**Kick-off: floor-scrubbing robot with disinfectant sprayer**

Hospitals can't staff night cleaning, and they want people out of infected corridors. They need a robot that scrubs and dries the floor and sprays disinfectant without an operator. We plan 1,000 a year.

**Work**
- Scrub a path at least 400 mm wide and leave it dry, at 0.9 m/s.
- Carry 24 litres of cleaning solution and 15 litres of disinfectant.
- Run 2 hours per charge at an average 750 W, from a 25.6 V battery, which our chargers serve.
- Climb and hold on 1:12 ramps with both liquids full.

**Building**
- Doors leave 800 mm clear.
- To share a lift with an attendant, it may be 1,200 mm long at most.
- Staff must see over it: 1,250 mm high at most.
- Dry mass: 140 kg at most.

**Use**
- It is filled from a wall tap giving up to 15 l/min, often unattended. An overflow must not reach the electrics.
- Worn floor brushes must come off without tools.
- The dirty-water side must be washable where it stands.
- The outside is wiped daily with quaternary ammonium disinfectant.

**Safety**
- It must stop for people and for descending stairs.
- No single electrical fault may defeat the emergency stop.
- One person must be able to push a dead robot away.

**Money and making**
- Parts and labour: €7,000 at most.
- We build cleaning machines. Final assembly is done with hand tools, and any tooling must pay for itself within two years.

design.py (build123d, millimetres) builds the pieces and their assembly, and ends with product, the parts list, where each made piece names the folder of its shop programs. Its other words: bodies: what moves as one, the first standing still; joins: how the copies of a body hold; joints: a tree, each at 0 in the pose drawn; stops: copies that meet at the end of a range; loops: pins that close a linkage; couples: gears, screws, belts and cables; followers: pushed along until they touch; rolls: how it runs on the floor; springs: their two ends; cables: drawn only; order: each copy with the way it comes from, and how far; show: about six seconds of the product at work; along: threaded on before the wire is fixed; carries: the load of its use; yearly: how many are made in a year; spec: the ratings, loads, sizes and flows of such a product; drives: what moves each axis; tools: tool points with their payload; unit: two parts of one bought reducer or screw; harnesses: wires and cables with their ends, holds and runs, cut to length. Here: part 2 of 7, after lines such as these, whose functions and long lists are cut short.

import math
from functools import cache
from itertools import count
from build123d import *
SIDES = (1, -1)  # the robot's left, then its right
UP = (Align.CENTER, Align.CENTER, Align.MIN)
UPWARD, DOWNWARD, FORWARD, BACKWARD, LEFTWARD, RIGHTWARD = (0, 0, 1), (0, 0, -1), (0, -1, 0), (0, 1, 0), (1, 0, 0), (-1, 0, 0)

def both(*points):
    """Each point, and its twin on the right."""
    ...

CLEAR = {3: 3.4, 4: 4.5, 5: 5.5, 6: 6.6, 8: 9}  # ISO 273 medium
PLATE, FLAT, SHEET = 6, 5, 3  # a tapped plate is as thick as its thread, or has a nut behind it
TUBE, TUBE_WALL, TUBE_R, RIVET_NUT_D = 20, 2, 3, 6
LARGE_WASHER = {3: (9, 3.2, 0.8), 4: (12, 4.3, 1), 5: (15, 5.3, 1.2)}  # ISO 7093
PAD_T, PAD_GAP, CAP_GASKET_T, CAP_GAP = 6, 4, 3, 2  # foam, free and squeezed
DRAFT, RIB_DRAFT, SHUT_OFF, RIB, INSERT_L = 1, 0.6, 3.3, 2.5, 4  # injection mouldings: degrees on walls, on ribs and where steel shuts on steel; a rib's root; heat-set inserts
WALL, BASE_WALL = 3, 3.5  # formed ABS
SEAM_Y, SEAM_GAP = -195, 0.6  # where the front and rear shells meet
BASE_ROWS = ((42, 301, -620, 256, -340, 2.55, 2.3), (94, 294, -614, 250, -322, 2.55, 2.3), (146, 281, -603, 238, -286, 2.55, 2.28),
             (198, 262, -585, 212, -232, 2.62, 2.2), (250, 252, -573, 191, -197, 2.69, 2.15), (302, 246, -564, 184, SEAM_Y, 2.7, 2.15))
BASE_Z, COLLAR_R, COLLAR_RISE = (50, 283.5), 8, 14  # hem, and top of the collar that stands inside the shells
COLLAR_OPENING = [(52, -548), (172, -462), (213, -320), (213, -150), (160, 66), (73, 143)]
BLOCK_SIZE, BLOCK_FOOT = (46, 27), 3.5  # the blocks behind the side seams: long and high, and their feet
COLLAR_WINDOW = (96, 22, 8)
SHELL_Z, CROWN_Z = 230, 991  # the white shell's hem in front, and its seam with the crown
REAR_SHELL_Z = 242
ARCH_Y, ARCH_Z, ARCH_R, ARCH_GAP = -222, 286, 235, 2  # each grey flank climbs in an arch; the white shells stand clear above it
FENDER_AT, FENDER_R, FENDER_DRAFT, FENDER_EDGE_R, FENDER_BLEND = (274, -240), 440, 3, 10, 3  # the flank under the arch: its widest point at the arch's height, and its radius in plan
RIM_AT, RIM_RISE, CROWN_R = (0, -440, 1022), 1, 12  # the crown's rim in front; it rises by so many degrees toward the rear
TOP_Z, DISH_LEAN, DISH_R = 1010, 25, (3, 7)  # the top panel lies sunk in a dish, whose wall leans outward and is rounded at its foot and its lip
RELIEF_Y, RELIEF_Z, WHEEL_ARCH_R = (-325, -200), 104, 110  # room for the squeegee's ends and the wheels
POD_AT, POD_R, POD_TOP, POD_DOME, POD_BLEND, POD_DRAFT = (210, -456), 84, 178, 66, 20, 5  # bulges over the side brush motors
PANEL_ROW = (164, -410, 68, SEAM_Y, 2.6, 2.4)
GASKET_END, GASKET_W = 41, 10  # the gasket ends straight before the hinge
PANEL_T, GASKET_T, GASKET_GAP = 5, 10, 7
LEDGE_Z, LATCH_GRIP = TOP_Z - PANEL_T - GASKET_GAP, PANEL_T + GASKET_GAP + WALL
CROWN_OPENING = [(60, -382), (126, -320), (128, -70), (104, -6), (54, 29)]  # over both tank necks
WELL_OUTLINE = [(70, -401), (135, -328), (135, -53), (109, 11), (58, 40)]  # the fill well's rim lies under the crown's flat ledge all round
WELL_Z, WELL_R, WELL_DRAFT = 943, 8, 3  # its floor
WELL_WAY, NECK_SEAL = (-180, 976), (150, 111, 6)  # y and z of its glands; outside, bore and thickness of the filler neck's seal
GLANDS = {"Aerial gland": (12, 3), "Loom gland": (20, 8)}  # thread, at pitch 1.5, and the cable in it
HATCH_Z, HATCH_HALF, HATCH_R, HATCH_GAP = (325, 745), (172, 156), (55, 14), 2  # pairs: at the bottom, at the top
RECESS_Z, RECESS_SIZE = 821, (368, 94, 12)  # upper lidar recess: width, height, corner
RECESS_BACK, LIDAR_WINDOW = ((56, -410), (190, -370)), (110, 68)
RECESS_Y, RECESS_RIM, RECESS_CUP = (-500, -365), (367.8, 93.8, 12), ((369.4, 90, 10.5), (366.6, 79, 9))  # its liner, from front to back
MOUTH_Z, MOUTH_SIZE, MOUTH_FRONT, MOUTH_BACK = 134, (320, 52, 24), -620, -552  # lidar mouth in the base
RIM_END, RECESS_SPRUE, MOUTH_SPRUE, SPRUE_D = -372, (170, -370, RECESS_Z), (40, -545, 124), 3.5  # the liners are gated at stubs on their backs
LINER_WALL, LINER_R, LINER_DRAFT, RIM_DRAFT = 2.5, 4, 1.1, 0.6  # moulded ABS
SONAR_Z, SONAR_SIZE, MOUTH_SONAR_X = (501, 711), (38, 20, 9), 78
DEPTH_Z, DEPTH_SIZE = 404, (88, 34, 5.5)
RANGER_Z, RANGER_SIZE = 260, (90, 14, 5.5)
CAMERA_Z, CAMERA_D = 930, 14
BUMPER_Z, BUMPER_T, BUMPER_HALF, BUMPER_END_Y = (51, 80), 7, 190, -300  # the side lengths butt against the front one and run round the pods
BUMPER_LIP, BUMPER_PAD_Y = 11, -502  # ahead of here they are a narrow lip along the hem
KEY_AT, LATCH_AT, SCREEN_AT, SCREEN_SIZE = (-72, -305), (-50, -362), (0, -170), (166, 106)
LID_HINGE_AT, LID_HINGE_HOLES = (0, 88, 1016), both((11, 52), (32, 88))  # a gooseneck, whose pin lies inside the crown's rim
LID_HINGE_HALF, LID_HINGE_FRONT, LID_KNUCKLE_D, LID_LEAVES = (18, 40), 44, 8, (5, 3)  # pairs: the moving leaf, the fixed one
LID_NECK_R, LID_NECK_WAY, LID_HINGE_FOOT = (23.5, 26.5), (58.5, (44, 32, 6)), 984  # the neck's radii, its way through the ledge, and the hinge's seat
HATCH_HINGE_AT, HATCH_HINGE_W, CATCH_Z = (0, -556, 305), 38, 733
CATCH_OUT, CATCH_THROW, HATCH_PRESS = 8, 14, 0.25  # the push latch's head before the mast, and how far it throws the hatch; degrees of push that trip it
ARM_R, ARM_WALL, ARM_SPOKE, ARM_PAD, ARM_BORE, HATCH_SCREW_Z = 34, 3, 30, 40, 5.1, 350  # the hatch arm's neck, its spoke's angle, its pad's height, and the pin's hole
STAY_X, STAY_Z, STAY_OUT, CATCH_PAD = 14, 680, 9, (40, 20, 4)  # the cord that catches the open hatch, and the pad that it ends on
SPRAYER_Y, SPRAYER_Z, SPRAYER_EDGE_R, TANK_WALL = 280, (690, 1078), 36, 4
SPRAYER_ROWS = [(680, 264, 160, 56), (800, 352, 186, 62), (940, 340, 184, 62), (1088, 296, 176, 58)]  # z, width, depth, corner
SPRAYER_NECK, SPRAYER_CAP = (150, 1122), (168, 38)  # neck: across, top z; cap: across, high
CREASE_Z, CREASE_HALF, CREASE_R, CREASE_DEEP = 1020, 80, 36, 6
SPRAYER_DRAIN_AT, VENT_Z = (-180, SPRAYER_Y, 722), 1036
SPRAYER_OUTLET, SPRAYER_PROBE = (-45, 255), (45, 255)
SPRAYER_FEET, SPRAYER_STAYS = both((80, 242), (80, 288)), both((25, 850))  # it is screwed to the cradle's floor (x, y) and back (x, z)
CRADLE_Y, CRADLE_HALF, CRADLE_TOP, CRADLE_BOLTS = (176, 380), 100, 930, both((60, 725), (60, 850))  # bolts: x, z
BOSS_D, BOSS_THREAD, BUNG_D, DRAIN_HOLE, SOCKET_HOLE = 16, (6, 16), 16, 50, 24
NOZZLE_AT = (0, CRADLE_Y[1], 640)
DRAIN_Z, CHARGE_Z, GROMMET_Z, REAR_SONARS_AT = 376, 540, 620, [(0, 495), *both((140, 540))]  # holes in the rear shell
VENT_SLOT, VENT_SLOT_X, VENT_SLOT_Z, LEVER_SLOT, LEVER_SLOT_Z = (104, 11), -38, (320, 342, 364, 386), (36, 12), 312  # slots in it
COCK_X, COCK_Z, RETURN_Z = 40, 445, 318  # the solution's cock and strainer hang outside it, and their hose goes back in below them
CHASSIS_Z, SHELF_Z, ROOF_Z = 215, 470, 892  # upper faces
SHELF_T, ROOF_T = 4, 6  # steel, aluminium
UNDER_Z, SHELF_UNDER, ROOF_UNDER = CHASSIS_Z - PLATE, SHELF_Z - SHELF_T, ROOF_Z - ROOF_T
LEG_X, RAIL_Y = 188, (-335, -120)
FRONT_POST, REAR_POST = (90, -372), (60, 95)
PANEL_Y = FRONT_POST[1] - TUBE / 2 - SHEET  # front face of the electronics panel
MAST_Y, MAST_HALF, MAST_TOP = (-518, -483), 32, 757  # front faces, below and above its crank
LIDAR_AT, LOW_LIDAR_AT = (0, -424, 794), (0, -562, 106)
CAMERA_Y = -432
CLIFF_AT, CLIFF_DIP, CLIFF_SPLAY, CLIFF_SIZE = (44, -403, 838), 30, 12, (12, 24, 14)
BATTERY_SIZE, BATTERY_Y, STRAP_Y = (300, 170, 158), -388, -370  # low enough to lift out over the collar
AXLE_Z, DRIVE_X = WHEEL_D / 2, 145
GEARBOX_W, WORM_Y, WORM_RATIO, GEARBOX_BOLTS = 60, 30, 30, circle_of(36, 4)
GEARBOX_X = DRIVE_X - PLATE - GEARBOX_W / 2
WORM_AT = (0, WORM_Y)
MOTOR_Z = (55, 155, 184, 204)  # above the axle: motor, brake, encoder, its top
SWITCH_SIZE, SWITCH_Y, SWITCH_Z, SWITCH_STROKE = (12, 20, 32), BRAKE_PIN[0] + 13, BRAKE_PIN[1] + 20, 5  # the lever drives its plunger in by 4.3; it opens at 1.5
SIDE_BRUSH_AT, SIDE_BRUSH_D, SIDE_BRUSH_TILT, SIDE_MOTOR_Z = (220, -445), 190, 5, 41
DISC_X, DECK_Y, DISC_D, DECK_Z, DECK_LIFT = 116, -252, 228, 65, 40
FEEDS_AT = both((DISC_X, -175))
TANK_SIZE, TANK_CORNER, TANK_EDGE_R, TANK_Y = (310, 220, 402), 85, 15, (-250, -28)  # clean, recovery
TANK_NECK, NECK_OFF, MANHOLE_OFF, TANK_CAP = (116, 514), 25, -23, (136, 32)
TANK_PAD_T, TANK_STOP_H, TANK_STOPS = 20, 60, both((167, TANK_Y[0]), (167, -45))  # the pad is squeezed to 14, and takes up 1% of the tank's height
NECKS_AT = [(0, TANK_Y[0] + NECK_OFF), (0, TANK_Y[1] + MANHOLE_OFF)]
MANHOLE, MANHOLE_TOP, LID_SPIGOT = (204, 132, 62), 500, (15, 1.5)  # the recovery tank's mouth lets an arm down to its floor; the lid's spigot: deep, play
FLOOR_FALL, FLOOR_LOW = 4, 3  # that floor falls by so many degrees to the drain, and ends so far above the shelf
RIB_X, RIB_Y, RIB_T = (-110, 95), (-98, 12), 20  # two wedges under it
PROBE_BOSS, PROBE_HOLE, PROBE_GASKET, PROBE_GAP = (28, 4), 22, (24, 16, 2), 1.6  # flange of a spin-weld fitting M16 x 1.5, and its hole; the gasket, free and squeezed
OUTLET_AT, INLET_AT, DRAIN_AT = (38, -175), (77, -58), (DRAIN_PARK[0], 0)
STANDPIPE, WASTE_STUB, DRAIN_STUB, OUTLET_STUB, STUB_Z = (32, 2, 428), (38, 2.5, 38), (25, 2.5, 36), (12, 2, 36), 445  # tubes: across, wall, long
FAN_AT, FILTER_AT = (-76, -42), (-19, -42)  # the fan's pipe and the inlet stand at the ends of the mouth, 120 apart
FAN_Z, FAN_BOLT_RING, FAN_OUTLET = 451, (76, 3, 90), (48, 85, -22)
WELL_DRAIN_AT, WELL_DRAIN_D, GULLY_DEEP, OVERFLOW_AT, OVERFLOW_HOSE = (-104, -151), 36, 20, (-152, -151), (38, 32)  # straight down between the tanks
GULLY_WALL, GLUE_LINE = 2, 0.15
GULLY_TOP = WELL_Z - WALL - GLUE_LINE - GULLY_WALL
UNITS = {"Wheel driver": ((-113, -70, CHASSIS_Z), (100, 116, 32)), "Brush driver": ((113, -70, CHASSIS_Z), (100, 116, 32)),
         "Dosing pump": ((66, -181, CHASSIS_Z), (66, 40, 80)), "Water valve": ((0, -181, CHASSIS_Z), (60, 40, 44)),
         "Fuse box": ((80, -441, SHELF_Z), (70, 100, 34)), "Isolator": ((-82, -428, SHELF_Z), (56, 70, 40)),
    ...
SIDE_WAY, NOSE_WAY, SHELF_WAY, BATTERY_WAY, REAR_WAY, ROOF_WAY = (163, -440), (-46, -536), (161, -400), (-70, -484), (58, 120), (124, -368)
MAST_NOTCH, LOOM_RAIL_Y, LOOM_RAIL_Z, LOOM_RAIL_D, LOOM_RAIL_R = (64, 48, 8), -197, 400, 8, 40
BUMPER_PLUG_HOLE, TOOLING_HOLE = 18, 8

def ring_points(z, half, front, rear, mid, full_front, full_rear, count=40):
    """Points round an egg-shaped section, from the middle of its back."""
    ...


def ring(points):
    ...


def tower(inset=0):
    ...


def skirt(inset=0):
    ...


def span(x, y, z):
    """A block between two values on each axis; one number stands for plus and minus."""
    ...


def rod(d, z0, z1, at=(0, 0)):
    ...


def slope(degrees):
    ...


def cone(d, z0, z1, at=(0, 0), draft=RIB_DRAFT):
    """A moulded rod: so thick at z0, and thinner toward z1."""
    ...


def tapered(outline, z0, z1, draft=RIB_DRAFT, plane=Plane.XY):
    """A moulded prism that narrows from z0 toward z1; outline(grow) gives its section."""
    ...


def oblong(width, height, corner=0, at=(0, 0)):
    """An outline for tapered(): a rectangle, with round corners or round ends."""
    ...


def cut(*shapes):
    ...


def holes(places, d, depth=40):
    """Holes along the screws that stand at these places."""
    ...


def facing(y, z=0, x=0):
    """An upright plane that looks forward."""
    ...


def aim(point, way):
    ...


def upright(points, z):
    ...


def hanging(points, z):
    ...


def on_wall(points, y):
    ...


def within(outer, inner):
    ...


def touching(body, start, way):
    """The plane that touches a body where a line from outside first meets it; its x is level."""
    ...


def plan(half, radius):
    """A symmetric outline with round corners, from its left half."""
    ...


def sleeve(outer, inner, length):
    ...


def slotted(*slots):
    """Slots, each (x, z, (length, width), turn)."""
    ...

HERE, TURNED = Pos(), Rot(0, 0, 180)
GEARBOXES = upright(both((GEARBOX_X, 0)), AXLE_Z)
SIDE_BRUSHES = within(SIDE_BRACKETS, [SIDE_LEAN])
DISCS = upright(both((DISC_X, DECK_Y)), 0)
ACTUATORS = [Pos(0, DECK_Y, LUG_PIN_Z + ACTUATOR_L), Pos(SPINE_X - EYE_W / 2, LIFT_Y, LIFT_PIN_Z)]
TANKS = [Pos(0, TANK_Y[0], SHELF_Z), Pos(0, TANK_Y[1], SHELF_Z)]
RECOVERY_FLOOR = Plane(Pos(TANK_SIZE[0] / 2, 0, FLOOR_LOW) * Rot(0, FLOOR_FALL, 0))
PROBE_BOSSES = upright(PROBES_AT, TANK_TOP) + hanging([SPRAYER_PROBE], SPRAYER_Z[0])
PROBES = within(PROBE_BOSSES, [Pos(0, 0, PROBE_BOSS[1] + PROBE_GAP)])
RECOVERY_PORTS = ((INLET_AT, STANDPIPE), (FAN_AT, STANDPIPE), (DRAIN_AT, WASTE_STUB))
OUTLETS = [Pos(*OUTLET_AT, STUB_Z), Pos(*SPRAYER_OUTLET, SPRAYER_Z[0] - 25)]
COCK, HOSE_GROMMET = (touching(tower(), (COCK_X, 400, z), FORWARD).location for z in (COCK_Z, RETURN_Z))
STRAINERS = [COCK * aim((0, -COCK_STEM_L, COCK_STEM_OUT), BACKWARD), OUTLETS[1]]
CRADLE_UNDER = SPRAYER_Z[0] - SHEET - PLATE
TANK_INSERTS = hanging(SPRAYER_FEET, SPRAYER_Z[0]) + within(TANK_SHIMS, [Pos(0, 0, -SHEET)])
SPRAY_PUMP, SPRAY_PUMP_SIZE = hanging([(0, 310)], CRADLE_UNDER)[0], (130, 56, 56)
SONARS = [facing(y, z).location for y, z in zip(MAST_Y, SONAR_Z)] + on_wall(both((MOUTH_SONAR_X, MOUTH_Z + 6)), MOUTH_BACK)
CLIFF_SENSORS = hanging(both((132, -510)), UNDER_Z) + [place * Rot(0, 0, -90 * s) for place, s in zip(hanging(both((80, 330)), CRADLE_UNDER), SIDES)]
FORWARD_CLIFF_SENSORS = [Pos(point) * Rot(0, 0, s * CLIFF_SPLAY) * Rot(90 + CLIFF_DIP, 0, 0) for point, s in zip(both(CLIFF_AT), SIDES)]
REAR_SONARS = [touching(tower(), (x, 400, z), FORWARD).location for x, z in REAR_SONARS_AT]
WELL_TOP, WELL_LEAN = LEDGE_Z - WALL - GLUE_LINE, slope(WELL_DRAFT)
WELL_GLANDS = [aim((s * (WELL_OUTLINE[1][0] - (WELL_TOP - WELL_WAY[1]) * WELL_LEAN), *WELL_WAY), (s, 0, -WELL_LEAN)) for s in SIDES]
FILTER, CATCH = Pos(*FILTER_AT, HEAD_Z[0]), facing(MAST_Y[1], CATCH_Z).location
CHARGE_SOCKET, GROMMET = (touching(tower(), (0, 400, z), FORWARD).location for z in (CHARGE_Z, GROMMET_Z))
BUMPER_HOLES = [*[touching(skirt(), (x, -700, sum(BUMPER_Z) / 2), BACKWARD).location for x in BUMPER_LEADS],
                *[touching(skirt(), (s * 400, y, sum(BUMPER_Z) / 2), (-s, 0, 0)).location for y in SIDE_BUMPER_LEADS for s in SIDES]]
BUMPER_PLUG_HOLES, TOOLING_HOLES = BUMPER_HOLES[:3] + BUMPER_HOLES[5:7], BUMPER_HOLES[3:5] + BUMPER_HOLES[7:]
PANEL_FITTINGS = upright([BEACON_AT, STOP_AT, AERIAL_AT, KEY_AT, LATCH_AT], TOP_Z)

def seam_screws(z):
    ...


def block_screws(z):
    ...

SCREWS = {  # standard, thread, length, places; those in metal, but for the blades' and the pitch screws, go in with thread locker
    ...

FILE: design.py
    "Cradle screw": ("ISO7380", 6, 16, [aim((x, CRADLE_Y[0] + PLATE, z), BACKWARD) for x, z in CRADLE_BOLTS]),
    "Sprayer screw": ("ISO7380", 5, 16, within(hanging(SPRAYER_FEET, CRADLE_UNDER) + on_wall(SPRAYER_STAYS, CRADLE_Y[0]), [Pos(0, 0, LARGE_WASHER[5][2])])),
    "Lid bracket screw": ("ISO7380", 5, 12, upright(both((25, 48)), ROOF_Z + FLAT)),
    "Latch screw": ("ISO7380", 4, 8, hanging([LATCH_AT], TOP_Z - LATCH_GRIP - 2)),
    "Hinge screw": ("ISO7380", 4, 10, upright(LID_HINGE_HOLES[:2], TOP_Z) + upright(LID_HINGE_HOLES[2:], LID_HINGE_FOOT + LID_LEAVES[1])),
}


def at(*names):
    return [place for name in names for place in SCREWS[name][3]]


def inserts(name):
    """Where the heat-set inserts for these screws stand, behind the skin."""
    return within(at(name), [Pos(0, 0, -WALL - 0.1)])


def level(name, z):
    """Those of the screws that go into the plate at height z."""
    return [place for place in at(name) if abs(place.position.Z - z) < 10]


# ======== Sockets of the bought units, and what holds the wiring

PLUGS = {"SB50": (35.5, 16, 15), "XT60": (15.5, 8.2, 8), "MR60": (19, 8, 8), "Mega-Fit 2": (7, 13, 11), "Mega-Fit 2x3": (18.4, 13, 11),  # wide, thick, goes in
         "Mega-Fit 2x2": (12.7, 13, 11), "Mini-Fit 2x3": (13.8, 9.6, 9), "Micro-Fit 2": (3.9, 6.9, 6), "Micro-Fit 2x2": (6.9, 6.9, 6),
         "Micro-Fit 2x3": (9.9, 6.9, 6),
         "Micro-Fit 2x4": (12.9, 6.9, 6), "Micro-Fit 2x5": (15.9, 6.9, 6), "Deutsch 2": (11, 16, 14), "Deutsch 4": (15.5, 16, 14), "Superseal 2": (14, 13, 12),
         "JST PH 3": (7.8, 4.5, 4.5), "M8 3": (8, 8, 7), "M8 4": (8, 8, 7), "M8 5": (8, 8, 7),
         "USB-A": (16, 8, 12), "USB-C": (12, 6.5, 6.5), "RJ45": (13.5, 13, 13), "SMA": (8, 8, 4), "ferrule": (8, 8, 12), "port": (8, 8, 10)}
ROUND_PLUGS, SHROUD, MOUNT_H = ("M8 3", "M8 4", "M8 5", "SMA", "ferrule", "port"), 2, 5


def mouth(plug, point, way, row=None):
    """A socket's mouth stands proud of the face; a lead or a hose fitting starts on it."""
    row = Vector(row) if row else Vector(UPWARD).cross(Vector(way))
    return Plane(point, row if row.length else LEFTWARD, way).offset(SHROUD if plug in PLUGS else 0)


def one_socket(places, *socket):
    return places, {"": socket}


def on_unit(name, **sockets):
    """Sockets of a flanged unit: (plug, x, y) on its lid, or (plug, point, way) on a side."""
    place, (*_, high) = UNITS[name]
    return {name: ([Pos(place)], {key: (plug, a, b, *row) if isinstance(a, tuple) else (plug, (a, b, high), UPWARD)
                                  for key, (plug, a, b, *row) in sockets.items()})}


def bumper_lead(k, plug="lead"):
    return plug, BUMPER_HOLES[k].position, -Plane(BUMPER_HOLES[k]).z_dir


BACK_OF_SENSOR, UNDER_PANEL = ((0, 0, 0), DOWNWARD), ((0, 0, -24), DOWNWARD)
SOCKETS = {  # where the copies stand, and each socket's plug, point and way in the piece
    **on_unit("Isolator", feed=("ferrule", -14, -15), load=("ferrule", 16, -15), standby=("ferrule", 16, 8)),
    **on_unit("Contactor", feed=("ferrule", -10, -18), load=("ferrule", 10, -18), coil=("Micro-Fit 2x2", 12, 20)),
    **on_unit("Precharge relay", power=("Micro-Fit 2x2", 0, 12)),
    **on_unit("Fuse box", feed=("ferrule", -18, -18), minus=("ferrule", 0, -31), standby=("ferrule", -24, 2), drives=("Mega-Fit 2x3", 21, -5),
              wheels=("XT60", 22, -25), boards=("Mini-Fit 2x3", 23, 20)),
    **on_unit("Charge diode", power=("Mega-Fit 2x2", -4, 0)),
    **on_unit("Wheel driver", supply=("XT60", -25, -36), bus=("Micro-Fit 2x2", -40, -4), safe=("Micro-Fit 2x3", -40, 16), link=("Micro-Fit 2x2", 38, -39),
              motor1=("MR60", 35, 38), feedback1=("Micro-Fit 2x4", 12, 38), feedback2=("Micro-Fit 2x4", -10, 38), motor2=("MR60", -33, 38)),
    **on_unit("Brush driver", power=("Mega-Fit 2x3", 0, -32), link=("Micro-Fit 2x2", -38, -39)),
    **on_unit("Dosing pump", motor=("Micro-Fit 2", -14, 11), inlet=("port", 4, 11), outlet=("port", (-23, 10, 28), RIGHTWARD)),
    **on_unit("Water valve", coil=("Micro-Fit 2", (-20, 10, 30), RIGHTWARD), inlet=("port", (20, 10, 28), LEFTWARD), outlet1=("port", 9, -9),
              outlet2=("port", -9, -9)),
    **on_unit("Computer", supply=("Micro-Fit 2", (65, -32, 24), LEFTWARD), lidar=("RJ45", (65, -16, 26), LEFTWARD), router=("RJ45", (65, 14, 20), LEFTWARD),
              depth=("USB-A", (-65, -31, 26), RIGHTWARD), scanner=("USB-A", (-65, -14, 26), RIGHTWARD), serial=("JST PH 3", (-65, 9, 26), RIGHTWARD),
              screen=("USB-A", (-65, 28, 24), RIGHTWARD), camera=("USB-A", (48, -42, 22), FORWARD, UPWARD)),
    **on_unit("Router", lan=("RJ45", (-16, -40, 15), FORWARD), aerial=("SMA", 22, -30)),
    **on_unit("Safety relay", supply=("Micro-Fit 2x4", (30, 19, 18), LEFTWARD), edge=("Micro-Fit 2x4", (-11, -32, 12), FORWARD),
              drive=("Micro-Fit 2x5", (12, -32, 12), FORWARD), panel=("Micro-Fit 2x5", (-30, -17, 18), RIGHTWARD)),
    **on_unit("Converter", power=("Micro-Fit 2x4", 13, -30), enable=("Micro-Fit 2", (-13, -42, 18), FORWARD)),
    "Battery": one_socket([Pos(0, BATTERY_Y, CHASSIS_Z + SHEET)], "SB50", (BATTERY_WAY[0], -93, 100), UPWARD),
    "Wheel stator": one_socket(GEARBOXES, "lead", (-22, WORM_Y - 26, MOTOR_Z[1]), UPWARD),
    "Wheel brake": one_socket(GEARBOXES, "lead", (0, WORM_Y - 25, MOTOR_Z[2]), UPWARD),
    "Wheel encoder": one_socket(GEARBOXES, "lead", (*WORM_AT, MOTOR_Z[3]), UPWARD),
    "Release switch": one_socket(GEARBOXES, "lead", (0, SWITCH_Y + SWITCH_SIZE[1] / 2, SWITCH_Z - SWITCH_SIZE[2] / 2), DOWNWARD),
    "Side motor": one_socket(SIDE_BRUSHES, "Superseal 2", (-11, 0, SIDE_MOTOR_Z + 99), (-1, 0, 2)),
    "Disc motor": one_socket(DISCS, "Deutsch 2", (0, -15, DECK_Z + 195), UPWARD),
    "Lift actuator": one_socket(ACTUATORS, "Micro-Fit 2", (-58, 0, -35), RIGHTWARD),
    "Suction fan": one_socket([Pos(*FAN_AT, FAN_Z)], "Deutsch 4", (42, 0, -80), LEFTWARD),
    "Spray pump": ([SPRAY_PUMP], {"motor": ("Superseal 2", (36, 28, 44), BACKWARD), "inlet": ("port", (SPRAYER_OUTLET[0], -14, 56), UPWARD),
                                  "outlet": ("port", (0, -28, CRADLE_UNDER - NOZZLE_AT[2]), FORWARD)}),
    "Level probe": one_socket(PROBES, "M8 3", (0, 0, 10), UPWARD),
    "Charge socket": ([CHARGE_SOCKET], {"power": ("Mega-Fit 2", (-3, 0, -26), DOWNWARD), "interlock": ("Micro-Fit 2", (5.5, 0, -26), DOWNWARD)}),
    "Lidar base": one_socket([Pos(LIDAR_AT)], "lead", (26, 22, 6), LEFTWARD),
    "Low lidar base": ([Pos(LOW_LIDAR_AT)], {"": ("M8 4", (8, 27, 10), BACKWARD), "field": ("M8 5", (-8, 27, 10), BACKWARD)}),
    "Camera": one_socket(on_wall([(0, CAMERA_Z)], CAMERA_Y), "USB-C", *BACK_OF_SENSOR, BACKWARD),
    "Depth camera": one_socket(on_wall([(0, DEPTH_Z)], MAST_Y[0]), "USB-C", *BACK_OF_SENSOR),
    "Infrared ranger": one_socket(on_wall([(0, RANGER_Z)], MAST_Y[0]), "JST PH 3", *BACK_OF_SENSOR),
    "Sonar": one_socket(SONARS, "M8 3", *BACK_OF_SENSOR),
    "Cliff sensor": one_socket(CLIFF_SENSORS, "M8 3", (0, 8, 11), BACKWARD),
    "Forward cliff sensor": one_socket(FORWARD_CLIFF_SENSORS, "lead", (0, -CLIFF_SIZE[1] / 2, 3), FORWARD),
    "Rear sonar": one_socket(REAR_SONARS, "JST PH 3", (0, 0, -12), DOWNWARD),
    "Front bumper": ([HERE], {key: bumper_lead(k, "M8 3") for k, key in enumerate(("loop", "link1", "link2"))}),
    "Left bumper": one_socket([HERE], *bumper_lead(5)),
    "Right bumper": one_socket([HERE], *bumper_lead(6)),
    "Beacon": one_socket(PANEL_FITTINGS[:1], "Micro-Fit 2", *UNDER_PANEL),
    "Stop button": one_socket(PANEL_FITTINGS[1:2], "Micro-Fit 2x2", *UNDER_PANEL),
    "Aerial": one_socket(PANEL_FITTINGS[2:3], "lead", *UNDER_PANEL),
    "Key switch": one_socket(PANEL_FITTINGS[3:4], "Micro-Fit 2x3", *UNDER_PANEL),
    "Screen": one_socket([Pos(*SCREEN_AT, TOP_Z)], "USB-C", (-72, 30, -14), DOWNWARD),
    "Strainer": one_socket(STRAINERS, "fitting", (0, 0, -40), DOWNWARD),
    "Outlet elbow": one_socket(OUTLETS[:1], "fitting", (0, 20, -8), BACKWARD),
    "Cock body": one_socket([COCK], "fitting", (0, 0, -20), DOWNWARD),
    "Feed fitting": one_socket(upright(FEEDS_AT, DECK_Z), "fitting", (0, 0, 16), UPWARD),
    "Nozzle": one_socket([aim(NOZZLE_AT, BACKWARD)], "fitting", (0, 0, -16), DOWNWARD),
}
ANGLED = {"Screen": BACKWARD, "Camera": RIGHTWARD, "Computer/camera": RIGHTWARD, "Sonar-1": UPWARD,  # the way the cable leaves an angled plug
          "Cliff sensor-1": RIGHTWARD, "Cliff sensor-2": LEFTWARD, "Cliff sensor-3": FORWARD, "Cliff sensor-4": FORWARD,
          "Level probe-1": LEFTWARD, "Level probe-2": FORWARD, "Level probe-3": FORWARD}

GROMMETS = {"Chassis grommet": (22, PLATE, upright([NOSE_WAY, *both(SIDE_WAY)], CHASSIS_Z)),  # hole, plate, places
            "Large grommet": (32, SHELF_T, upright([BATTERY_WAY, *both(SHELF_WAY)], SHELF_Z)),
            "Roof grommet": (32, ROOF_T, upright(both(ROOF_WAY), ROOF_Z)),
            "Small grommet": (22, SHELF_T, upright([REAR_WAY], SHELF_Z))}
POST_X, RAIL_UNDER, PANEL_UNDER = FRONT_POST[0] + TUBE / 2, LOOM_RAIL_Z - LOOM_RAIL_D / 2, TOP_Z - PANEL_T
TIES = {  # round a bar: its copy, the point and the normal of the face, the way of the bundle, and how thick this is
    "rail 1": ("Loom rail-1", (LEG_X, -262, RAIL_UNDER), DOWNWARD, BACKWARD, 17),
    **{f"rail {k}": ("Loom rail-1", (x, LOOM_RAIL_Y, RAIL_UNDER), DOWNWARD, RIGHTWARD, d) for k, (x, d) in enumerate(((140, 14), (30, 12), (-70, 12)), 2)},
    "rail 5": ("Loom rail-1", (-LEG_X, -245, RAIL_UNDER), DOWNWARD, FORWARD, 4),
    "rail 6": ("Loom rail-1", (-LEG_X, -275, RAIL_UNDER + LOOM_RAIL_D), UPWARD, BACKWARD, 9),
    "leg": ("Leg-5", (REAR_POST[0], REAR_POST[1] + TUBE / 2, 425), BACKWARD, UPWARD, 9),
    **{f"rear {k}": ("Rear post-1", (REAR_POST[0], REAR_POST[1] + TUBE / 2, z), BACKWARD, UPWARD, d) for k, (z, d) in enumerate(((505, 9), (570, 5)), 1)},
}
MOUNTS = {  # the same, on stick-on mounts
    **{f"post {k}": ("Front post-1", (POST_X, FRONT_POST[1], z), LEFTWARD, UPWARD, d) for k,
       (z, d) in enumerate(((580, 12), (650, 10), (740, 7), (835, 9)), 1)},
    **{f"signal {k}": ("Front post-2", (-POST_X, FRONT_POST[1], z), RIGHTWARD, UPWARD, d) for k, (z, d) in enumerate(((580, 9), (680, 14), (835, 12)), 1)},
    **{f"mast {k}": ("Sensor mast-1", (-20, MAST_Y[0] + SHEET, z), BACKWARD, DOWNWARD, d) for k, (z, d) in enumerate(((545, 13), (450, 12), (335, 11)), 1)},
    "nose": ("Chassis-1", (30, -538, UNDER_Z), DOWNWARD, LEFTWARD, 7),
    "side": ("Leg-4", (-LEG_X - TUBE / 2, RAIL_Y[1], 350), RIGHTWARD, BACKWARD, 9),
    "floor 1": ("Chassis-1", (-158, 58, CHASSIS_Z), UPWARD, (1, 1, 0), 6),
    "floor 2": ("Chassis-1", (0, 76, CHASSIS_Z), UPWARD, LEFTWARD, 6),
    "hose 1": ("Shelf-1", (OUTLET_AT[0], -5, SHELF_UNDER), DOWNWARD, BACKWARD, 8),
    "hose 2": ("Leg-5", (REAR_POST[0] - TUBE / 2, REAR_POST[1], RETURN_Z + 8), RIGHTWARD, FORWARD, 8),
    "shelf": ("Shelf-1", (150, -50, SHELF_UNDER), DOWNWARD, BACKWARD, 9),
    **{f"roof {k}": ("Roof plate-1", (x, y, ROOF_Z), UPWARD, way, d)
       for k, (x, y, way, d) in enumerate(((160, -295, BACKWARD, 10), (160, -162, BACKWARD, 10), (0, -142, RIGHTWARD, 8), (-110, -305, BACKWARD, 9),
                                           (-45, -290, LEFTWARD, 3), (75, -225, BACKWARD, 3), (-122, -60, BACKWARD, 3.5)), 1)},
    **{f"well {k}": ("Fill well-1", (place * Pos(0, 0, -WALL * math.cos(math.radians(WELL_DRAFT)))).position + Vector(0, 100), -Plane(place).z_dir, BACKWARD, d)
       for k, (place, (_, d)) in enumerate(zip(WELL_GLANDS, GLANDS.values()), 1)},
    **{f"lid {k}": ("Top panel-1", (x, y, PANEL_UNDER), DOWNWARD, way, d)
       for k, (x, y, way, d) in enumerate(((-40, -30, FORWARD, 8), (-98, -235, FORWARD, 6), (-20, -300, LEFTWARD, 5), (40, -30, FORWARD, 3),
                                           (98, -200, FORWARD, 3)), 1)},
    **{f"stop {k}": (f"Tank stop-{2 * k}", (x - TUBE / 2, y, SHELF_Z + 28), RIGHTWARD, BACKWARD, 8) for k, (x, y) in enumerate(TANK_STOPS[1::2], 1)},
    **{f"rear {5 - k}": (f"Rear post-{k}", (s * REAR_POST[0], REAR_POST[1] + TUBE / 2, 660), BACKWARD, LEFTWARD, d) for k, s, d in ((2, -1, 8), (1, 1, 3))},
    "cradle": ("Cradle-1", (0, 215, CRADLE_UNDER), DOWNWARD, BACKWARD, 8),
    "panel": ("Electronics panel-1", (-72, PANEL_Y, 770), FORWARD, UPWARD, 4),
}


# ======== Covers: vacuum-formed ABS, trimmed on the router

def arch(grow=0):
    """All that lies under the flanks' arch."""
    return Pos(0, ARCH_Y, ARCH_Z - ARCH_R) * Solid.make_cylinder(ARCH_R + grow, 700, Plane((-350, 0, 0), DOWNWARD, LEFTWARD))


def fenders(inset):
    """The arched flanks, which stand proud of the white shells."""
    foot, top, lean = BASE_ROWS[1][0], ARCH_Z + 10, math.tan(math.radians(FENDER_DRAFT))
    radii = [FENDER_R - inset + (ARCH_Z - z) * lean for z in (foot, top)]
    with BuildPart() as flanks:
        add(arch(-inset))
        for s in SIDES:
            add(Solid.make_cone(*radii, top - foot, Plane((s * (FENDER_AT[0] - FENDER_R), FENDER_AT[1], foot), (-s, 0, 0))), mode=Mode.INTERSECT)
        fillet([e for e in flanks.edges() if e.center().Z > foot + 1], FENDER_EDGE_R - inset)
    return flanks.part


def collar_line(inset):
    """The base seen from the side: its collar rises behind the arches."""
    with BuildSketch() as side:
        Rectangle(1400, BASE_Z[1] - inset, align=UP[1:])
        with Locations((ARCH_Y, ARCH_Z - ARCH_R)):
            Circle(ARCH_R + COLLAR_RISE - inset)
        fillet(side.vertices().sort_by_distance((ARCH_Y, ARCH_Z))[:2], 2 * COLLAR_RISE + inset)
    return side.sketch


@cache
def flared_body(inset=0):
    """The flared base, with a pod at each front corner and a collar on top."""
    foot, r, top = BASE_ROWS[0][0], POD_R - inset, POD_TOP - inset
    with BuildPart() as pod:
        Cone(r, r - (top - foot) * math.tan(math.radians(POD_DRAFT)), top - foot, align=UP)
        fillet(pod.edges().sort_by(Axis.Z)[-1], POD_DOME - inset)
    with BuildPart() as body:
        add(skirt(inset))
        extrude(Plane.YZ * collar_line(inset), 350, both=True, mode=Mode.INTERSECT)
        fillet([e for e in body.edges().filter_by(GeomType.LINE, reverse=True) if e.center().Z > BASE_Z[1] - COLLAR_R], COLLAR_R - inset)
        with Locations(*[Pos(s * POD_AT[0], POD_AT[1], foot) * Rot(0, 0, 90 + 45 * s) for s in SIDES]):
            add(pod.part)
        fillet([e for e in body.edges(Select.NEW) if e.center().Z > foot + 1], POD_BLEND + inset)
    return body.part


def base_body(inset=0):
    with BuildPart() as body:
        add(flared_body(inset))
        add(fenders(inset))
        fillet(body.edges(Select.NEW), FENDER_BLEND + inset)
    return body.part


def side_relief():
    low = BASE_Z[0] - 20
    with BuildSketch() as relief:
        Polygon((RELIEF_Y[0], low), (0, low), (0, RELIEF_Z), (RELIEF_Y[1], RELIEF_Z), align=None)
        with Locations((0, AXLE_Z / 2)):
            SlotCenterToCenter(AXLE_Z, 2 * WHEEL_ARCH_R, rotation=90)
    return relief.sketch


def windows(*rows):
    """Openings on the middle line, each (z, (width, height, corner))."""
    with BuildSketch() as openings:
        for z, size in rows:
            with Locations((0, z)):
                RectangleRounded(*size)
    return openings.sketch


def make_base_cover():
    with BuildPart() as cover:
        add(base_body())
        split(bisect_by=Plane.XY.offset(BASE_Z[0]))
        cut(base_body(BASE_WALL))
        extrude(facing(-500) * windows((MOUTH_Z, MOUTH_SIZE), (RANGER_Z, COLLAR_WINDOW)), 150, mode=Mode.SUBTRACT)
        extrude(Plane.YZ * side_relief(), 350, both=True, mode=Mode.SUBTRACT)
        extrude(Plane.XY.offset(BASE_Z[1] - 5) * plan(COLLAR_OPENING, 30), 30, mode=Mode.SUBTRACT)
        holes(at("Collar screw"), CLEAR[5], 5)
        holes(BUMPER_PLUG_HOLES, BUMPER_PLUG_HOLE, 5)
        holes(TOOLING_HOLES, TOOLING_HOLE, 5)
        cut(span(100, (cover.part.bounding_box().max.Y - 1.5, 300), BASE_Z))  # a small flat to lie on for trimming
    return cover.part


def hatch_outline(grow=0):
    (z0, z1), (low, high) = HATCH_Z, HATCH_HALF
    with BuildSketch() as outline:
        Polygon((-low - grow, z0 - grow), (low + grow, z0 - grow), (high + grow, z1 + grow), (-high - grow, z1 + grow), align=None)
        fillet(outline.vertices().group_by(Axis.Y)[0], HATCH_R[0] + grow)
        fillet(outline.vertices().group_by(Axis.Y)[-1], HATCH_R[1] + grow)
    return outline.sketch


def front_openings():
    with BuildSketch() as openings:
        add(hatch_outline(HATCH_GAP))
        add(windows((RECESS_Z, RECESS_SIZE), (RANGER_Z, RANGER_SIZE)))
        with Locations((0, CAMERA_Z)):
            Circle(CAMERA_D / 2)
    return openings.sketch


def shell_half(y, hem):
    with BuildPart() as shell:
        add(tower())
        add(span(300, y, (hem, CROWN_Z)), mode=Mode.INTERSECT)
        cut(tower(WALL))
        cut(arch(ARCH_GAP))
        holes(at("Shell screw"), CLEAR[4], 6)
        add(span(shell.part.bounding_box().max.X - 0.8, 700, TOP_Z), mode=Mode.INTERSECT)  # small flats to lie on for trimming
    return shell.part


def make_front_shell():
    with BuildPart() as shell:
        add(shell_half((-700, SEAM_Y - SEAM_GAP / 2), SHELL_Z))
        extrude(facing(SEAM_Y) * front_openings(), 450, mode=Mode.SUBTRACT)
    return shell.part


def rear_slots():
    """Vents for the fan's motor, and the ways of the freewheel levers."""
    return slotted(*[(VENT_SLOT_X, z, VENT_SLOT, 0) for z in VENT_SLOT_Z], *both((GEARBOX_X, LEVER_SLOT_Z, LEVER_SLOT, 90)))


def make_rear_shell():
    with BuildPart() as shell:
        add(shell_half((SEAM_Y + SEAM_GAP / 2, 300), REAR_SHELL_Z))
        holes(at("Cradle screw"), BOSS_D + 3, 90)
        holes([aim((DRAIN_AT[0], 180, DRAIN_Z), BACKWARD)], DRAIN_HOLE, 90)
        holes([CHARGE_SOCKET, GROMMET, HOSE_GROMMET, *REAR_SONARS], SOCKET_HOLE, 8)
        holes([COCK], BUNG_D + 0.5, 8)
        extrude(facing(220) * rear_slots(), 100, dir=FORWARD, mode=Mode.SUBTRACT)
    return shell.part


def hatch_face():
    with BuildSketch() as face:
        add(hatch_outline())
        add(windows((DEPTH_Z, DEPTH_SIZE), *[(z, SONAR_SIZE) for z in SONAR_Z]), mode=Mode.SUBTRACT)
    return face.sketch


def make_hatch():
    with BuildPart() as hatch:
        extrude(facing(SEAM_Y) * hatch_face(), 450)
        add(tower(), mode=Mode.INTERSECT)
        cut(tower(WALL))
        holes(at("Hatch screw"), CLEAR[3], 6)
    return hatch.part


def panel_outline(z, grow=0):
    half, front, rear, *rest = PANEL_ROW
    return Face(ring(ring_points(z, half + grow, front - grow, rear + grow, *rest)))


@cache
def crown_body(inset=0):
    """The tower's top: a rounded rim about the dish in which the top panel lies."""
    grow, deep = (DISH_R[0] + inset) * slope(45 - DISH_LEAN / 2), 48
    with BuildPart() as dish:
        loft([panel_outline(LEDGE_Z - inset + z, grow + z * slope(DISH_LEAN)) for z in (0, deep)])
        split(bisect_by=Plane.YZ)
        fillet(dish.faces().sort_by(Axis.Z)[0].edges().filter_by(GeomType.BSPLINE), DISH_R[0] + inset / 2)  # the sheet bridges this corner a little
        mirror(about=Plane.YZ)
    with BuildPart() as body:
        add(tower(inset))
        split(bisect_by=Plane.XY.offset(CROWN_Z - 5))
        split(bisect_by=Plane(Pos(RIM_AT) * Rot(RIM_RISE, 0, 0)).offset(-inset), keep=Keep.BOTTOM)
        fillet(body.faces().filter_by(GeomType.PLANE).sort_by(Axis.Z)[-1].edges(), CROWN_R - inset)
        cut(dish.part)
        fillet(body.faces().filter_by(GeomType.PLANE).sort_by(Axis.Z)[-1].inner_wires()[0].edges(), DISH_R[1] - inset)
    return body.part


def make_crown():
    outside, inside = (crown_body(inset).split(Plane.XY.offset(CROWN_Z + SEAM_GAP)).faces().sort_by(Axis.Z) for inset in (0, WALL))
    with BuildPart() as crown:
        add(Solid(Shell([Face(outside[0].outer_wire(), [inside[0].outer_wire()]), *outside[1:], *inside[1:]])))
        extrude(Plane.XY.offset(LEDGE_Z) * plan(CROWN_OPENING, 30), 5, both=True, mode=Mode.SUBTRACT)
        holes(at("Crown screw"), CLEAR[5], 5)
        extrude(Plane.XY.offset(LEDGE_Z) * windows(LID_NECK_WAY), 20, both=True, mode=Mode.SUBTRACT)
    return crown.part

@cache
def well_body(inset=0):
    with BuildPart() as body:
        with BuildSketch(Plane.XY.offset(WELL_TOP + 10)):
            add(plan(WELL_OUTLINE, 30))
            offset(amount=10 * WELL_LEAN - inset)
        extrude(amount=WELL_Z - WALL + inset - WELL_TOP - 10, taper=WELL_DRAFT)
        fillet(body.edges().group_by(Axis.Z)[0], WELL_R - inset)
    return body.part


def make_fill_well():
    """Parts wet from dry: it hangs under the crown's opening, is sealed round both necks, and drains to the floor."""
    with BuildPart() as well:
        add(well_body())
        split(bisect_by=Plane.XY.offset(WELL_TOP), keep=Keep.BOTTOM)
        cut(well_body(WALL))
        holes(upright(NECKS_AT[:1], WELL_Z), NECK_HOLE)
        extrude(Plane((*NECKS_AT[1], WELL_Z)) * manhole(NECK_R), 5, both=True, mode=Mode.SUBTRACT)
        holes(upright([WELL_DRAIN_AT], WELL_Z), WELL_DRAIN_D)
        for place, (d, _) in zip(WELL_GLANDS, GLANDS.values()):
            holes([place], d + 0.5, 8)
    return well.part


def make_neck_seal():
    """A collar that is stretched over the neck and glued to the well's floor."""
    return sleeve(*NECK_SEAL)


def make_recovery_seal():
    return manhole_ring(11, -2.5, NECK_SEAL[2])


def gully(wall):
    (inlet, y), (outlet, _), d = WELL_DRAIN_AT, OVERFLOW_AT, WELL_DRAIN_D + 2 * wall
    return oblong(inlet - outlet + d, d, d / 2, ((inlet + outlet) / 2, y))


def gully_body(inset=0):
    with BuildPart() as body:
        add(tapered(gully(GULLY_WALL - inset), GULLY_TOP, GULLY_TOP - GULLY_DEEP - GULLY_WALL + inset, DRAFT))
        fillet(body.edges().group_by(Axis.Z)[0], GULLY_WALL + 0.7 - inset)
        add(cone(OVERFLOW_HOSE[1] + 1.4 - 2 * inset, GULLY_TOP - GULLY_DEEP, ROOF_Z, OVERFLOW_AT))
    return body.part


def make_well_drain():
    """A closed gully under the well's floor. It passes a tap's 15 l/min with 13 of water in the well, far under the tank mouths and the glands."""
    with BuildPart() as drain:
        add(gully_body())
        cut(gully_body(GULLY_WALL))
    return drain.part


def make_drain_cover():
    """Shuts the gully; its collar stands in the well's floor."""
    with BuildPart() as cover:
        add([tapered(gully(GULLY_WALL + 1.5), GULLY_TOP, GULLY_TOP + GULLY_WALL), cone(WELL_DRAIN_D - 0.1, GULLY_TOP + GULLY_WALL, WELL_Z - 0.5, WELL_DRAIN_AT)])
        cut(cone(WELL_DRAIN_D - 3.5, GULLY_TOP, WELL_Z, WELL_DRAIN_AT))
    return cover.part


def make_top_panel():
    with BuildPart() as panel:
        extrude(panel_outline(TOP_Z - PANEL_T), PANEL_T, dir=UPWARD)
        with BuildSketch(Plane((*SCREEN_AT, TOP_Z))):
            RectangleRounded(*SCREEN_SIZE, 3)
        extrude(amount=-PANEL_T, mode=Mode.SUBTRACT)
        holes(PANEL_FITTINGS, 16.2)  # IEC 60947-5-1 panel hole, 16 mm
        holes(at("Hinge screw")[:2], CLEAR[4])
    return panel.part


def make_panel_gasket():
    with BuildPart() as gasket:
        for inward, mode in ((0, Mode.ADD), (GASKET_W + 0.5, Mode.SUBTRACT)):
            extrude(panel_outline(LEDGE_Z, -0.2 - inward).split(facing(GASKET_END - inward)), GASKET_T, dir=UPWARD, mode=mode)
    return gasket.part


def smaller(size, by):
    width, height, corner = size
    return width - 2 * by, height - 2 * by, corner - by


def funnel(z, ends, *sizes):
    """Runs along y, from one rounded rectangle to another."""
    with BuildPart() as body:
        for y, size in zip(ends, sizes):
            with BuildSketch(facing(y, z)):
                RectangleRounded(*size)
        loft()
    return body.part


def drafted(z, ends, size, draft):
    return funnel(z, ends, size, smaller(size, (ends[1] - ends[0]) * math.tan(math.radians(draft))))


def sprue_stub(point):
    return aim(point, FORWARD) * cone(SPRUE_D, 0, 5.5, draft=-SHUT_OFF)


def recess_cup(inset=0):
    """The lidar's slot: its back wall sweeps away to both sides of the scanner's window."""
    edge = [(x, y + LINER_WALL - inset) for x, y in RECESS_BACK]
    corners = [(RECESS_BACK[1][0], -520), *reversed(edge)]
    with BuildPart() as body:
        with BuildSketch():
            Polygon(*corners, *[(-x, y) for x, y in reversed(corners)], align=None)
        extrude(amount=TOP_Z, dir=UPWARD)
        add(funnel(RECESS_Z, RECESS_Y, *(smaller(size, inset) for size in RECESS_CUP)), mode=Mode.INTERSECT)
        back = body.faces().filter_by(lambda f: f.normal_at().Y > 0.9)
        fillet(back.edges().filter_by(lambda e: abs(abs(e.center().X) - RECESS_BACK[0][0]) > 1), LINER_R - inset)
    return body.part


def recess_hollow():
    """The inside of the cup. Its side walls would run out into the skin as knife edges, and end blunt where they are 1 thick."""
    inside = recess_cup(LINER_WALL)
    wider = [(width - 2 * LINER_WALL + 3, height - 2 * LINER_WALL - 0.4, corner - LINER_WALL) for width, height, corner in RECESS_CUP]
    low, high = (touching(tower(), (wider[1][0] / 2 - 0.2, -600, RECESS_Z + z), BACKWARD).origin for z in (-30, 30))
    with BuildPart() as hollow:
        add(funnel(RECESS_Z, RECESS_Y, *wider))
        split(bisect_by=Plane(low, LEFTWARD, Vector(LEFTWARD).cross(high - low)))
        cut(span(172, 600, TOP_Z))
        add(inside)
    return hollow.part


def make_recess_liner():
    with BuildPart() as liner:
        add(drafted(RECESS_Z, (RECESS_Y[0], RIM_END), RECESS_RIM, RIM_DRAFT))
        cut(tower(LINER_WALL))
        add([recess_cup(), sprue_stub(RECESS_SPRUE)])
        cut(recess_hollow())
        add(tower(), mode=Mode.INTERSECT)
        extrude(facing(-390) * windows((RECESS_Z, (*LIDAR_WINDOW, 3))), 25, mode=Mode.SUBTRACT)
    return liner.part


def mouth_cup(inset=0):
    with BuildPart() as body:
        add(drafted(MOUTH_Z, (MOUTH_FRONT, MOUTH_BACK + LINER_WALL - inset), smaller(MOUTH_SIZE, inset - 0.2), LINER_DRAFT))
        fillet(body.faces().sort_by(Axis.Y)[-1].edges(), LINER_R - inset)
    return body.part


def scanner_room():
    with BuildPart() as room:
        add([rod(59, 100, 160, LOW_LIDAR_AT[:2]), span(30, (LOW_LIDAR_AT[1], -500), (100, 160))])
        add(funnel(120, (MOUTH_FRONT, -500), (51, 62, 0.5), (65, 66, 2.5)), mode=Mode.INTERSECT)
    return room.part


def make_mouth_liner():
    with BuildPart() as liner:
        add([mouth_cup(), sprue_stub(MOUTH_SPRUE)])
        add([place * Solid.make_cone(3, 3.2, 5, Plane.XY.offset(-10)) for place in at("Mouth screw")])
        cut(mouth_cup(LINER_WALL))
        add(skirt(), mode=Mode.INTERSECT)
        cut(scanner_room())
        holes(at("Mouth screw"), 2.3)
        holes(SONARS[2:], 14)
    return liner.part


def pane(size):
    with BuildPart() as glass:
        with BuildSketch():
            RectangleRounded(*smaller(size, 0.12))
        extrude(amount=WALL / 2, both=True)
    return glass.part


def make_depth_pane():
    return pane(DEPTH_SIZE)


def make_ranger_pane():
    return pane(RANGER_SIZE)


def bumper(x, y):
    """A length of rubber switch edge along the base's hem."""
    with BuildPart() as edge:
        add(flared_body(-BUMPER_T))
        add(span(x, y, BUMPER_Z), mode=Mode.INTERSECT)
        cut(flared_body())
    return edge.part


def make_front_bumper():
    return bumper(BUMPER_HALF, (-700, -500))


def side_bumper(s):
    with BuildPart() as edge:
        add(bumper((s * (BUMPER_HALF + 0.5), s * 350), (-700, BUMPER_END_Y)))
        with BuildSketch(Plane.YZ):
            with Locations((BUMPER_PAD_Y, BUMPER_Z[0] + BUMPER_LIP)):
                RectangleRounded(200, 60, 8, align=(Align.MAX, Align.MIN))
        extrude(amount=s * 350, mode=Mode.SUBTRACT)
    return edge.part


def make_left_bumper():
    return side_bumper(1)


def make_right_bumper():
    return side_bumper(-1)


def block_body(z):
    """What a seam block is cored out of: it ends just inside the shell, and falls toward its inner end."""
    (long, high), inner, outer = BLOCK_SIZE, block_screws(z)[0].position.X - 8, seam_screws(z)[0].position.X - WALL + 0.6
    with BuildPart() as body:
        add(tapered(oblong(outer - inner, long, 1.5, ((inner + outer) / 2, SEAM_Y)), z, z + high))
        split(bisect_by=Plane((inner, 0, z + BLOCK_FOOT + 3), z_dir=(-0.6, 0, 1)), keep=Keep.BOTTOM)
        add(tower(WALL), mode=Mode.INTERSECT)
    return body.part


def seam_block(z, drilled=True):
    """Stands on a frame plate behind the side seam, and takes a screw of each shell. Three gussets tie its wall to its foot."""
    wall, wide = seam_screws(z)[0].position.X - WALL - INSERT_L, (BLOCK_SIZE[0] - 3 * RIB) / 2
    with BuildPart() as block:
        add(block_body(z))
        for s in SIDES:
            with BuildPart(mode=Mode.SUBTRACT) as pocket:
                add(tapered(oblong(60, wide, 2, (wall - 30, SEAM_Y + s * (wide + RIB) / 2)), z + BLOCK_FOOT, z + 40, -RIB_DRAFT))
                fillet(pocket.edges().group_by(Axis.Z)[0], 1)
        holes(block_screws(z), CLEAR[4])
        if drilled:
            holes(seam_screws(z), 5, 10)
    return block.part


def make_lower_left_block():
    return seam_block(SHELF_Z)


def make_lower_right_block():
    return mirror(seam_block(SHELF_Z), Plane.YZ)


def make_upper_left_block():
    return seam_block(ROOF_Z)


def make_upper_right_block():
    return mirror(seam_block(ROOF_Z), Plane.YZ)


def make_hatch_arm(drilled=True):
    """A ribbed gooseneck that carries the hatch out over the shell's edge."""
    middle, half = Plane(HATCH_HINGE_AT, BACKWARD, LEFTWARD), HATCH_HINGE_W / 2
    seat = touching(tower(WALL), (0, -700, HATCH_SCREW_Z), BACKWARD).offset(-INSERT_L / 2)
    pad = Pos(middle.to_local_coords(seat.origin)) * Rot(0, 0, -math.degrees(math.asin(seat.z_dir.Z)))
    spoke = Rot(0, 0, ARM_SPOKE) * Pos(0, 4 - ARM_WALL / 2)
    corners = [(place * Pos(point)).position for place, point in ((spoke, (0, 0)), (spoke, (2 * ARM_R, 0)), (pad, (0, ARM_PAD / 2 - 1)), (pad, (0, 1 - ARM_PAD / 2)))]
    with BuildPart() as sector:
        with BuildSketch():
            Polygon(*corners, align=None)
        extrude(amount=half)
    with BuildPart() as side:
        add(cone(2 * ARM_R, 0, half) & sector.part)
        cut(cone(2 * (ARM_R - ARM_WALL), 0, half, draft=-RIB_DRAFT))
        add([cone(5 + 2 * ARM_WALL, 0, half), spoke * tapered(oblong(ARM_R + 1, ARM_WALL, 0, ((ARM_R + 1) / 2, 0)), 0, half), pad * tapered(oblong(INSERT_L, ARM_PAD), 0, half)])
        fillet([e for e in side.edges(Select.NEW) if abs((e % 0.5).Z) > 0.9 and math.hypot(e.center().X, e.center().Y) < ARM_R - 1], ARM_WALL / 2)
        add(sleeve(2 * ARM_R + 8, 2 * ARM_R - 16, RIB / 2) & sector.part)
        cut(cone(4.2, 0, half, draft=-RIB_DRAFT))
        mirror(about=Plane.XY)
    with BuildPart() as arm:
        add(middle.location * side.part)
        if drilled:
            holes(at("Hatch screw"), 4, 10)
            holes([middle.offset(half).location], ARM_BORE)
    return arm.part


def catch_seat():
    return touching(tower(WALL), (0, -700, CATCH_Z), BACKWARD).offset(-0.1)


def make_catch_pad():
    """Cemented to the hatch; it carries the magnet in a boss, and the stay in a lug."""
    face = Plane(CATCH).offset(CATCH_OUT)
    with BuildPart() as pad:
        add(tapered(oblong(*CATCH_PAD), 14, 0, plane=face))
        split(bisect_by=catch_seat().offset(-RIB))
        add([face.location * cone(14.6, 14, 0, draft=DRAFT), tapered(oblong(7, RIB, 0, (STAY_X, -6)), 14, -3, plane=face)])
        split(bisect_by=catch_seat(), keep=Keep.BOTTOM)
        fillet([edge for face in pad.faces() for root in face.inner_wires() for edge in root.edges()], 0.7)
        cut(face.location * cone(10.2, 0, 4, draft=DRAFT), face.location * cone(8.5, 4, 14, draft=DRAFT),
            rod(2, CATCH_Z - 8, CATCH_Z, (STAY_X, MAST_Y[1] - STAY_OUT)))
    return pad.part


# ======== Tanks: rotationally moulded HDPE; the domes over their necks are cut off

NECK_R, DOME = 5, 10
NECK_PITCH, RIDGE, RIDGE_TURN, RIDGE_DOWN = 8, (4.6, 1.4, 3), 730, 22  # the thread's ridge: foot, crest, height
CAP_WALL, CAP_TOP, CAP_LUGS, LUG_W = 3, 3.5, 6, 22  # a cap's thread is one turn, in lugs
CAP_PLAY, NECK_HOLE = 1, TANK_NECK[0] + 10  # on the radius: a neck that is 1% large still takes its cap, and one 1% small keeps 1.2 of overlap


def ridge(radius, way, z, start, arc=RIDGE_TURN):
    """A thread that stands on this radius and points outward (way 1) or inward. It starts at the mould's parting."""
    foot, crest, high = RIDGE
    root = foot + 0.5 * (foot - crest) / high
    with BuildPart() as turn:
        with BuildSketch(Plane.XZ):
            Polygon(*[(radius + way * r, s * w / 2) for s in SIDES for r, w in ((-0.5, root), (high, crest))[::s]][::-way], align=None)
        sweep(path=Edge.make_helix(NECK_PITCH, NECK_PITCH * arc / 360, radius), is_frenet=True)
    return Pos(0, 0, z) * Rot(0, 0, start - RIDGE_TURN % 360 / 2) * turn.part


def necked(body, neck, centre, shoulder, inset, parting):
    d, top = neck
    with BuildPart() as tank:
        add(body)
        add(Pos(centre) * Rot(0, 0, parting - 90) * rod(d - 2 * inset, shoulder - 20, top + DOME - inset))
        fillet(tank.edges(Select.NEW), NECK_R + inset)
        fillet(tank.edges().sort_by(Axis.Z)[-1], 7 - inset)
        if not inset:
            add(Pos(centre) * ridge(d / 2, 1, top - RIDGE_DOWN, parting))
    return tank.part


@cache
def sprayer_body(inset=0):
    with BuildPart() as body:
        for z, width, depth, corner in SPRAYER_ROWS:
            with BuildSketch(Plane((0, SPRAYER_Y, z))):
                RectangleRounded(width - 2 * inset, depth - 2 * inset, corner - inset)
        loft()
        add(span(300, 600, (SPRAYER_Z[0] + inset, SPRAYER_Z[1] - inset)), mode=Mode.INTERSECT)
        fillet(body.edges().group_by(Axis.Z)[0] + body.edges().group_by(Axis.Z)[-1], SPRAYER_EDGE_R - inset)
        with BuildPart(Plane((0, SPRAYER_Y - 90 + CREASE_DEEP - CREASE_R, CREASE_Z), FORWARD, LEFTWARD), mode=Mode.SUBTRACT) as crease:
            Cylinder(CREASE_R + inset, 2 * (CREASE_HALF + CREASE_R + inset))
            fillet(crease.edges().filter_by(GeomType.CIRCLE), CREASE_R + inset - 2)
    return necked(body.part, SPRAYER_NECK, (0, SPRAYER_Y), SPRAYER_Z[1] - 10, inset, 0)


def vent_place():
    return touching(sprayer_body(), (-300, SPRAYER_Y - 180, VENT_Z), (4, 3, 0)).location


def make_sprayer_tank():
    with BuildPart() as tank:
        add(sprayer_body())
        split(bisect_by=Plane.XY.offset(SPRAYER_NECK[1] - CAP_GAP), keep=Keep.BOTTOM)
        cut(sprayer_body(TANK_WALL))
        holes([aim(SPRAYER_DRAIN_AT, RIGHTWARD)], DRAIN_STUB[0], 55)
        holes([vent_place(), *TANK_INSERTS], BUNG_D, 8)
        holes(PROBE_BOSSES[2:], PROBE_HOLE, 8)
        holes(hanging([SPRAYER_OUTLET], SPRAYER_Z[0]), OUTLET_STUB[0], 8)
    return tank.part


@cache
def tank_body(inset=0):
    width, depth, height = TANK_SIZE
    with BuildPart() as body:
        with BuildSketch(Plane.XY.offset(inset)):
            RectangleRounded(width - 2 * inset, depth - 2 * inset, TANK_CORNER - inset)
        extrude(amount=height - 2 * inset)
        fillet(body.edges().filter_by(Plane.XY), TANK_EDGE_R - inset)
    return necked(body.part, TANK_NECK, (0, NECK_OFF), height, inset, 90)


def manhole(grow=0):
    """The outline of the recovery tank's mouth, or one so far outside it."""
    with BuildSketch() as outline:
        RectangleRounded(*smaller(MANHOLE, -grow))
    return outline.sketch


def manhole_ring(outer, inner, thick):
    with BuildPart() as band:
        extrude(manhole(outer), thick)
        extrude(manhole(inner), thick, mode=Mode.SUBTRACT)
    return band.part


def floor_height(x):
    """Of the recovery tank's underside, above the shelf."""
    return FLOOR_LOW + (TANK_SIZE[0] / 2 - x) * math.tan(math.radians(FLOOR_FALL))


@cache
def recovery_body(inset=0):
    width, depth, height = TANK_SIZE
    with BuildPart() as body:
        with BuildSketch():
            RectangleRounded(*smaller((width, depth, TANK_CORNER), inset))
        extrude(amount=height - inset)
        split(bisect_by=RECOVERY_FLOOR.offset(inset))
        floor, *_, shoulder = body.faces().sort_by(Axis.Z)
        fillet(floor.edges() + shoulder.edges(), TANK_EDGE_R - inset)
        extrude(Plane((0, MANHOLE_OFF, MANHOLE_TOP + DOME - inset)) * manhole(-inset), height - MANHOLE_TOP - 2 * DOME)
        fillet(body.edges(Select.NEW), NECK_R + inset)
        fillet(body.faces().sort_by(Axis.Z)[-1].edges(), 7 - inset)
    return body.part


def inner_tank(k, body, top, ports):
    into = TANKS[k].inverse()
    with BuildPart() as tank:
        add(body())
        split(bisect_by=Plane.XY.offset(top - CAP_GAP), keep=Keep.BOTTOM)
        cut(body(TANK_WALL))
        holes([into * PROBE_BOSSES[k]], PROBE_HOLE, 8)
        for point, (d, *_) in ports:
            holes(within([into], hanging([point], SHELF_Z)), d)
    return tank.part


def make_clean_tank():
    return inner_tank(0, tank_body, TANK_NECK[1], [(OUTLET_AT, OUTLET_STUB)])


def make_recovery_tank():
    """It is washed out where it stands: lid, filter and deflector lift out by their handles, and the sludge runs down the floor to the drain hose."""
    return inner_tank(1, recovery_body, MANHOLE_TOP, RECOVERY_PORTS)


def make_tank_rib():
    with BuildPart() as rib:
        with BuildSketch():
            Polygon(*[(x, 0) for x in RIB_X], *[(x, floor_height(x)) for x in reversed(RIB_X)], align=None)
        extrude(amount=RIB_T / 2, both=True)
    return rib.part


def pipe(d, wall, length):
    return sleeve(d, d - 2 * wall, length)
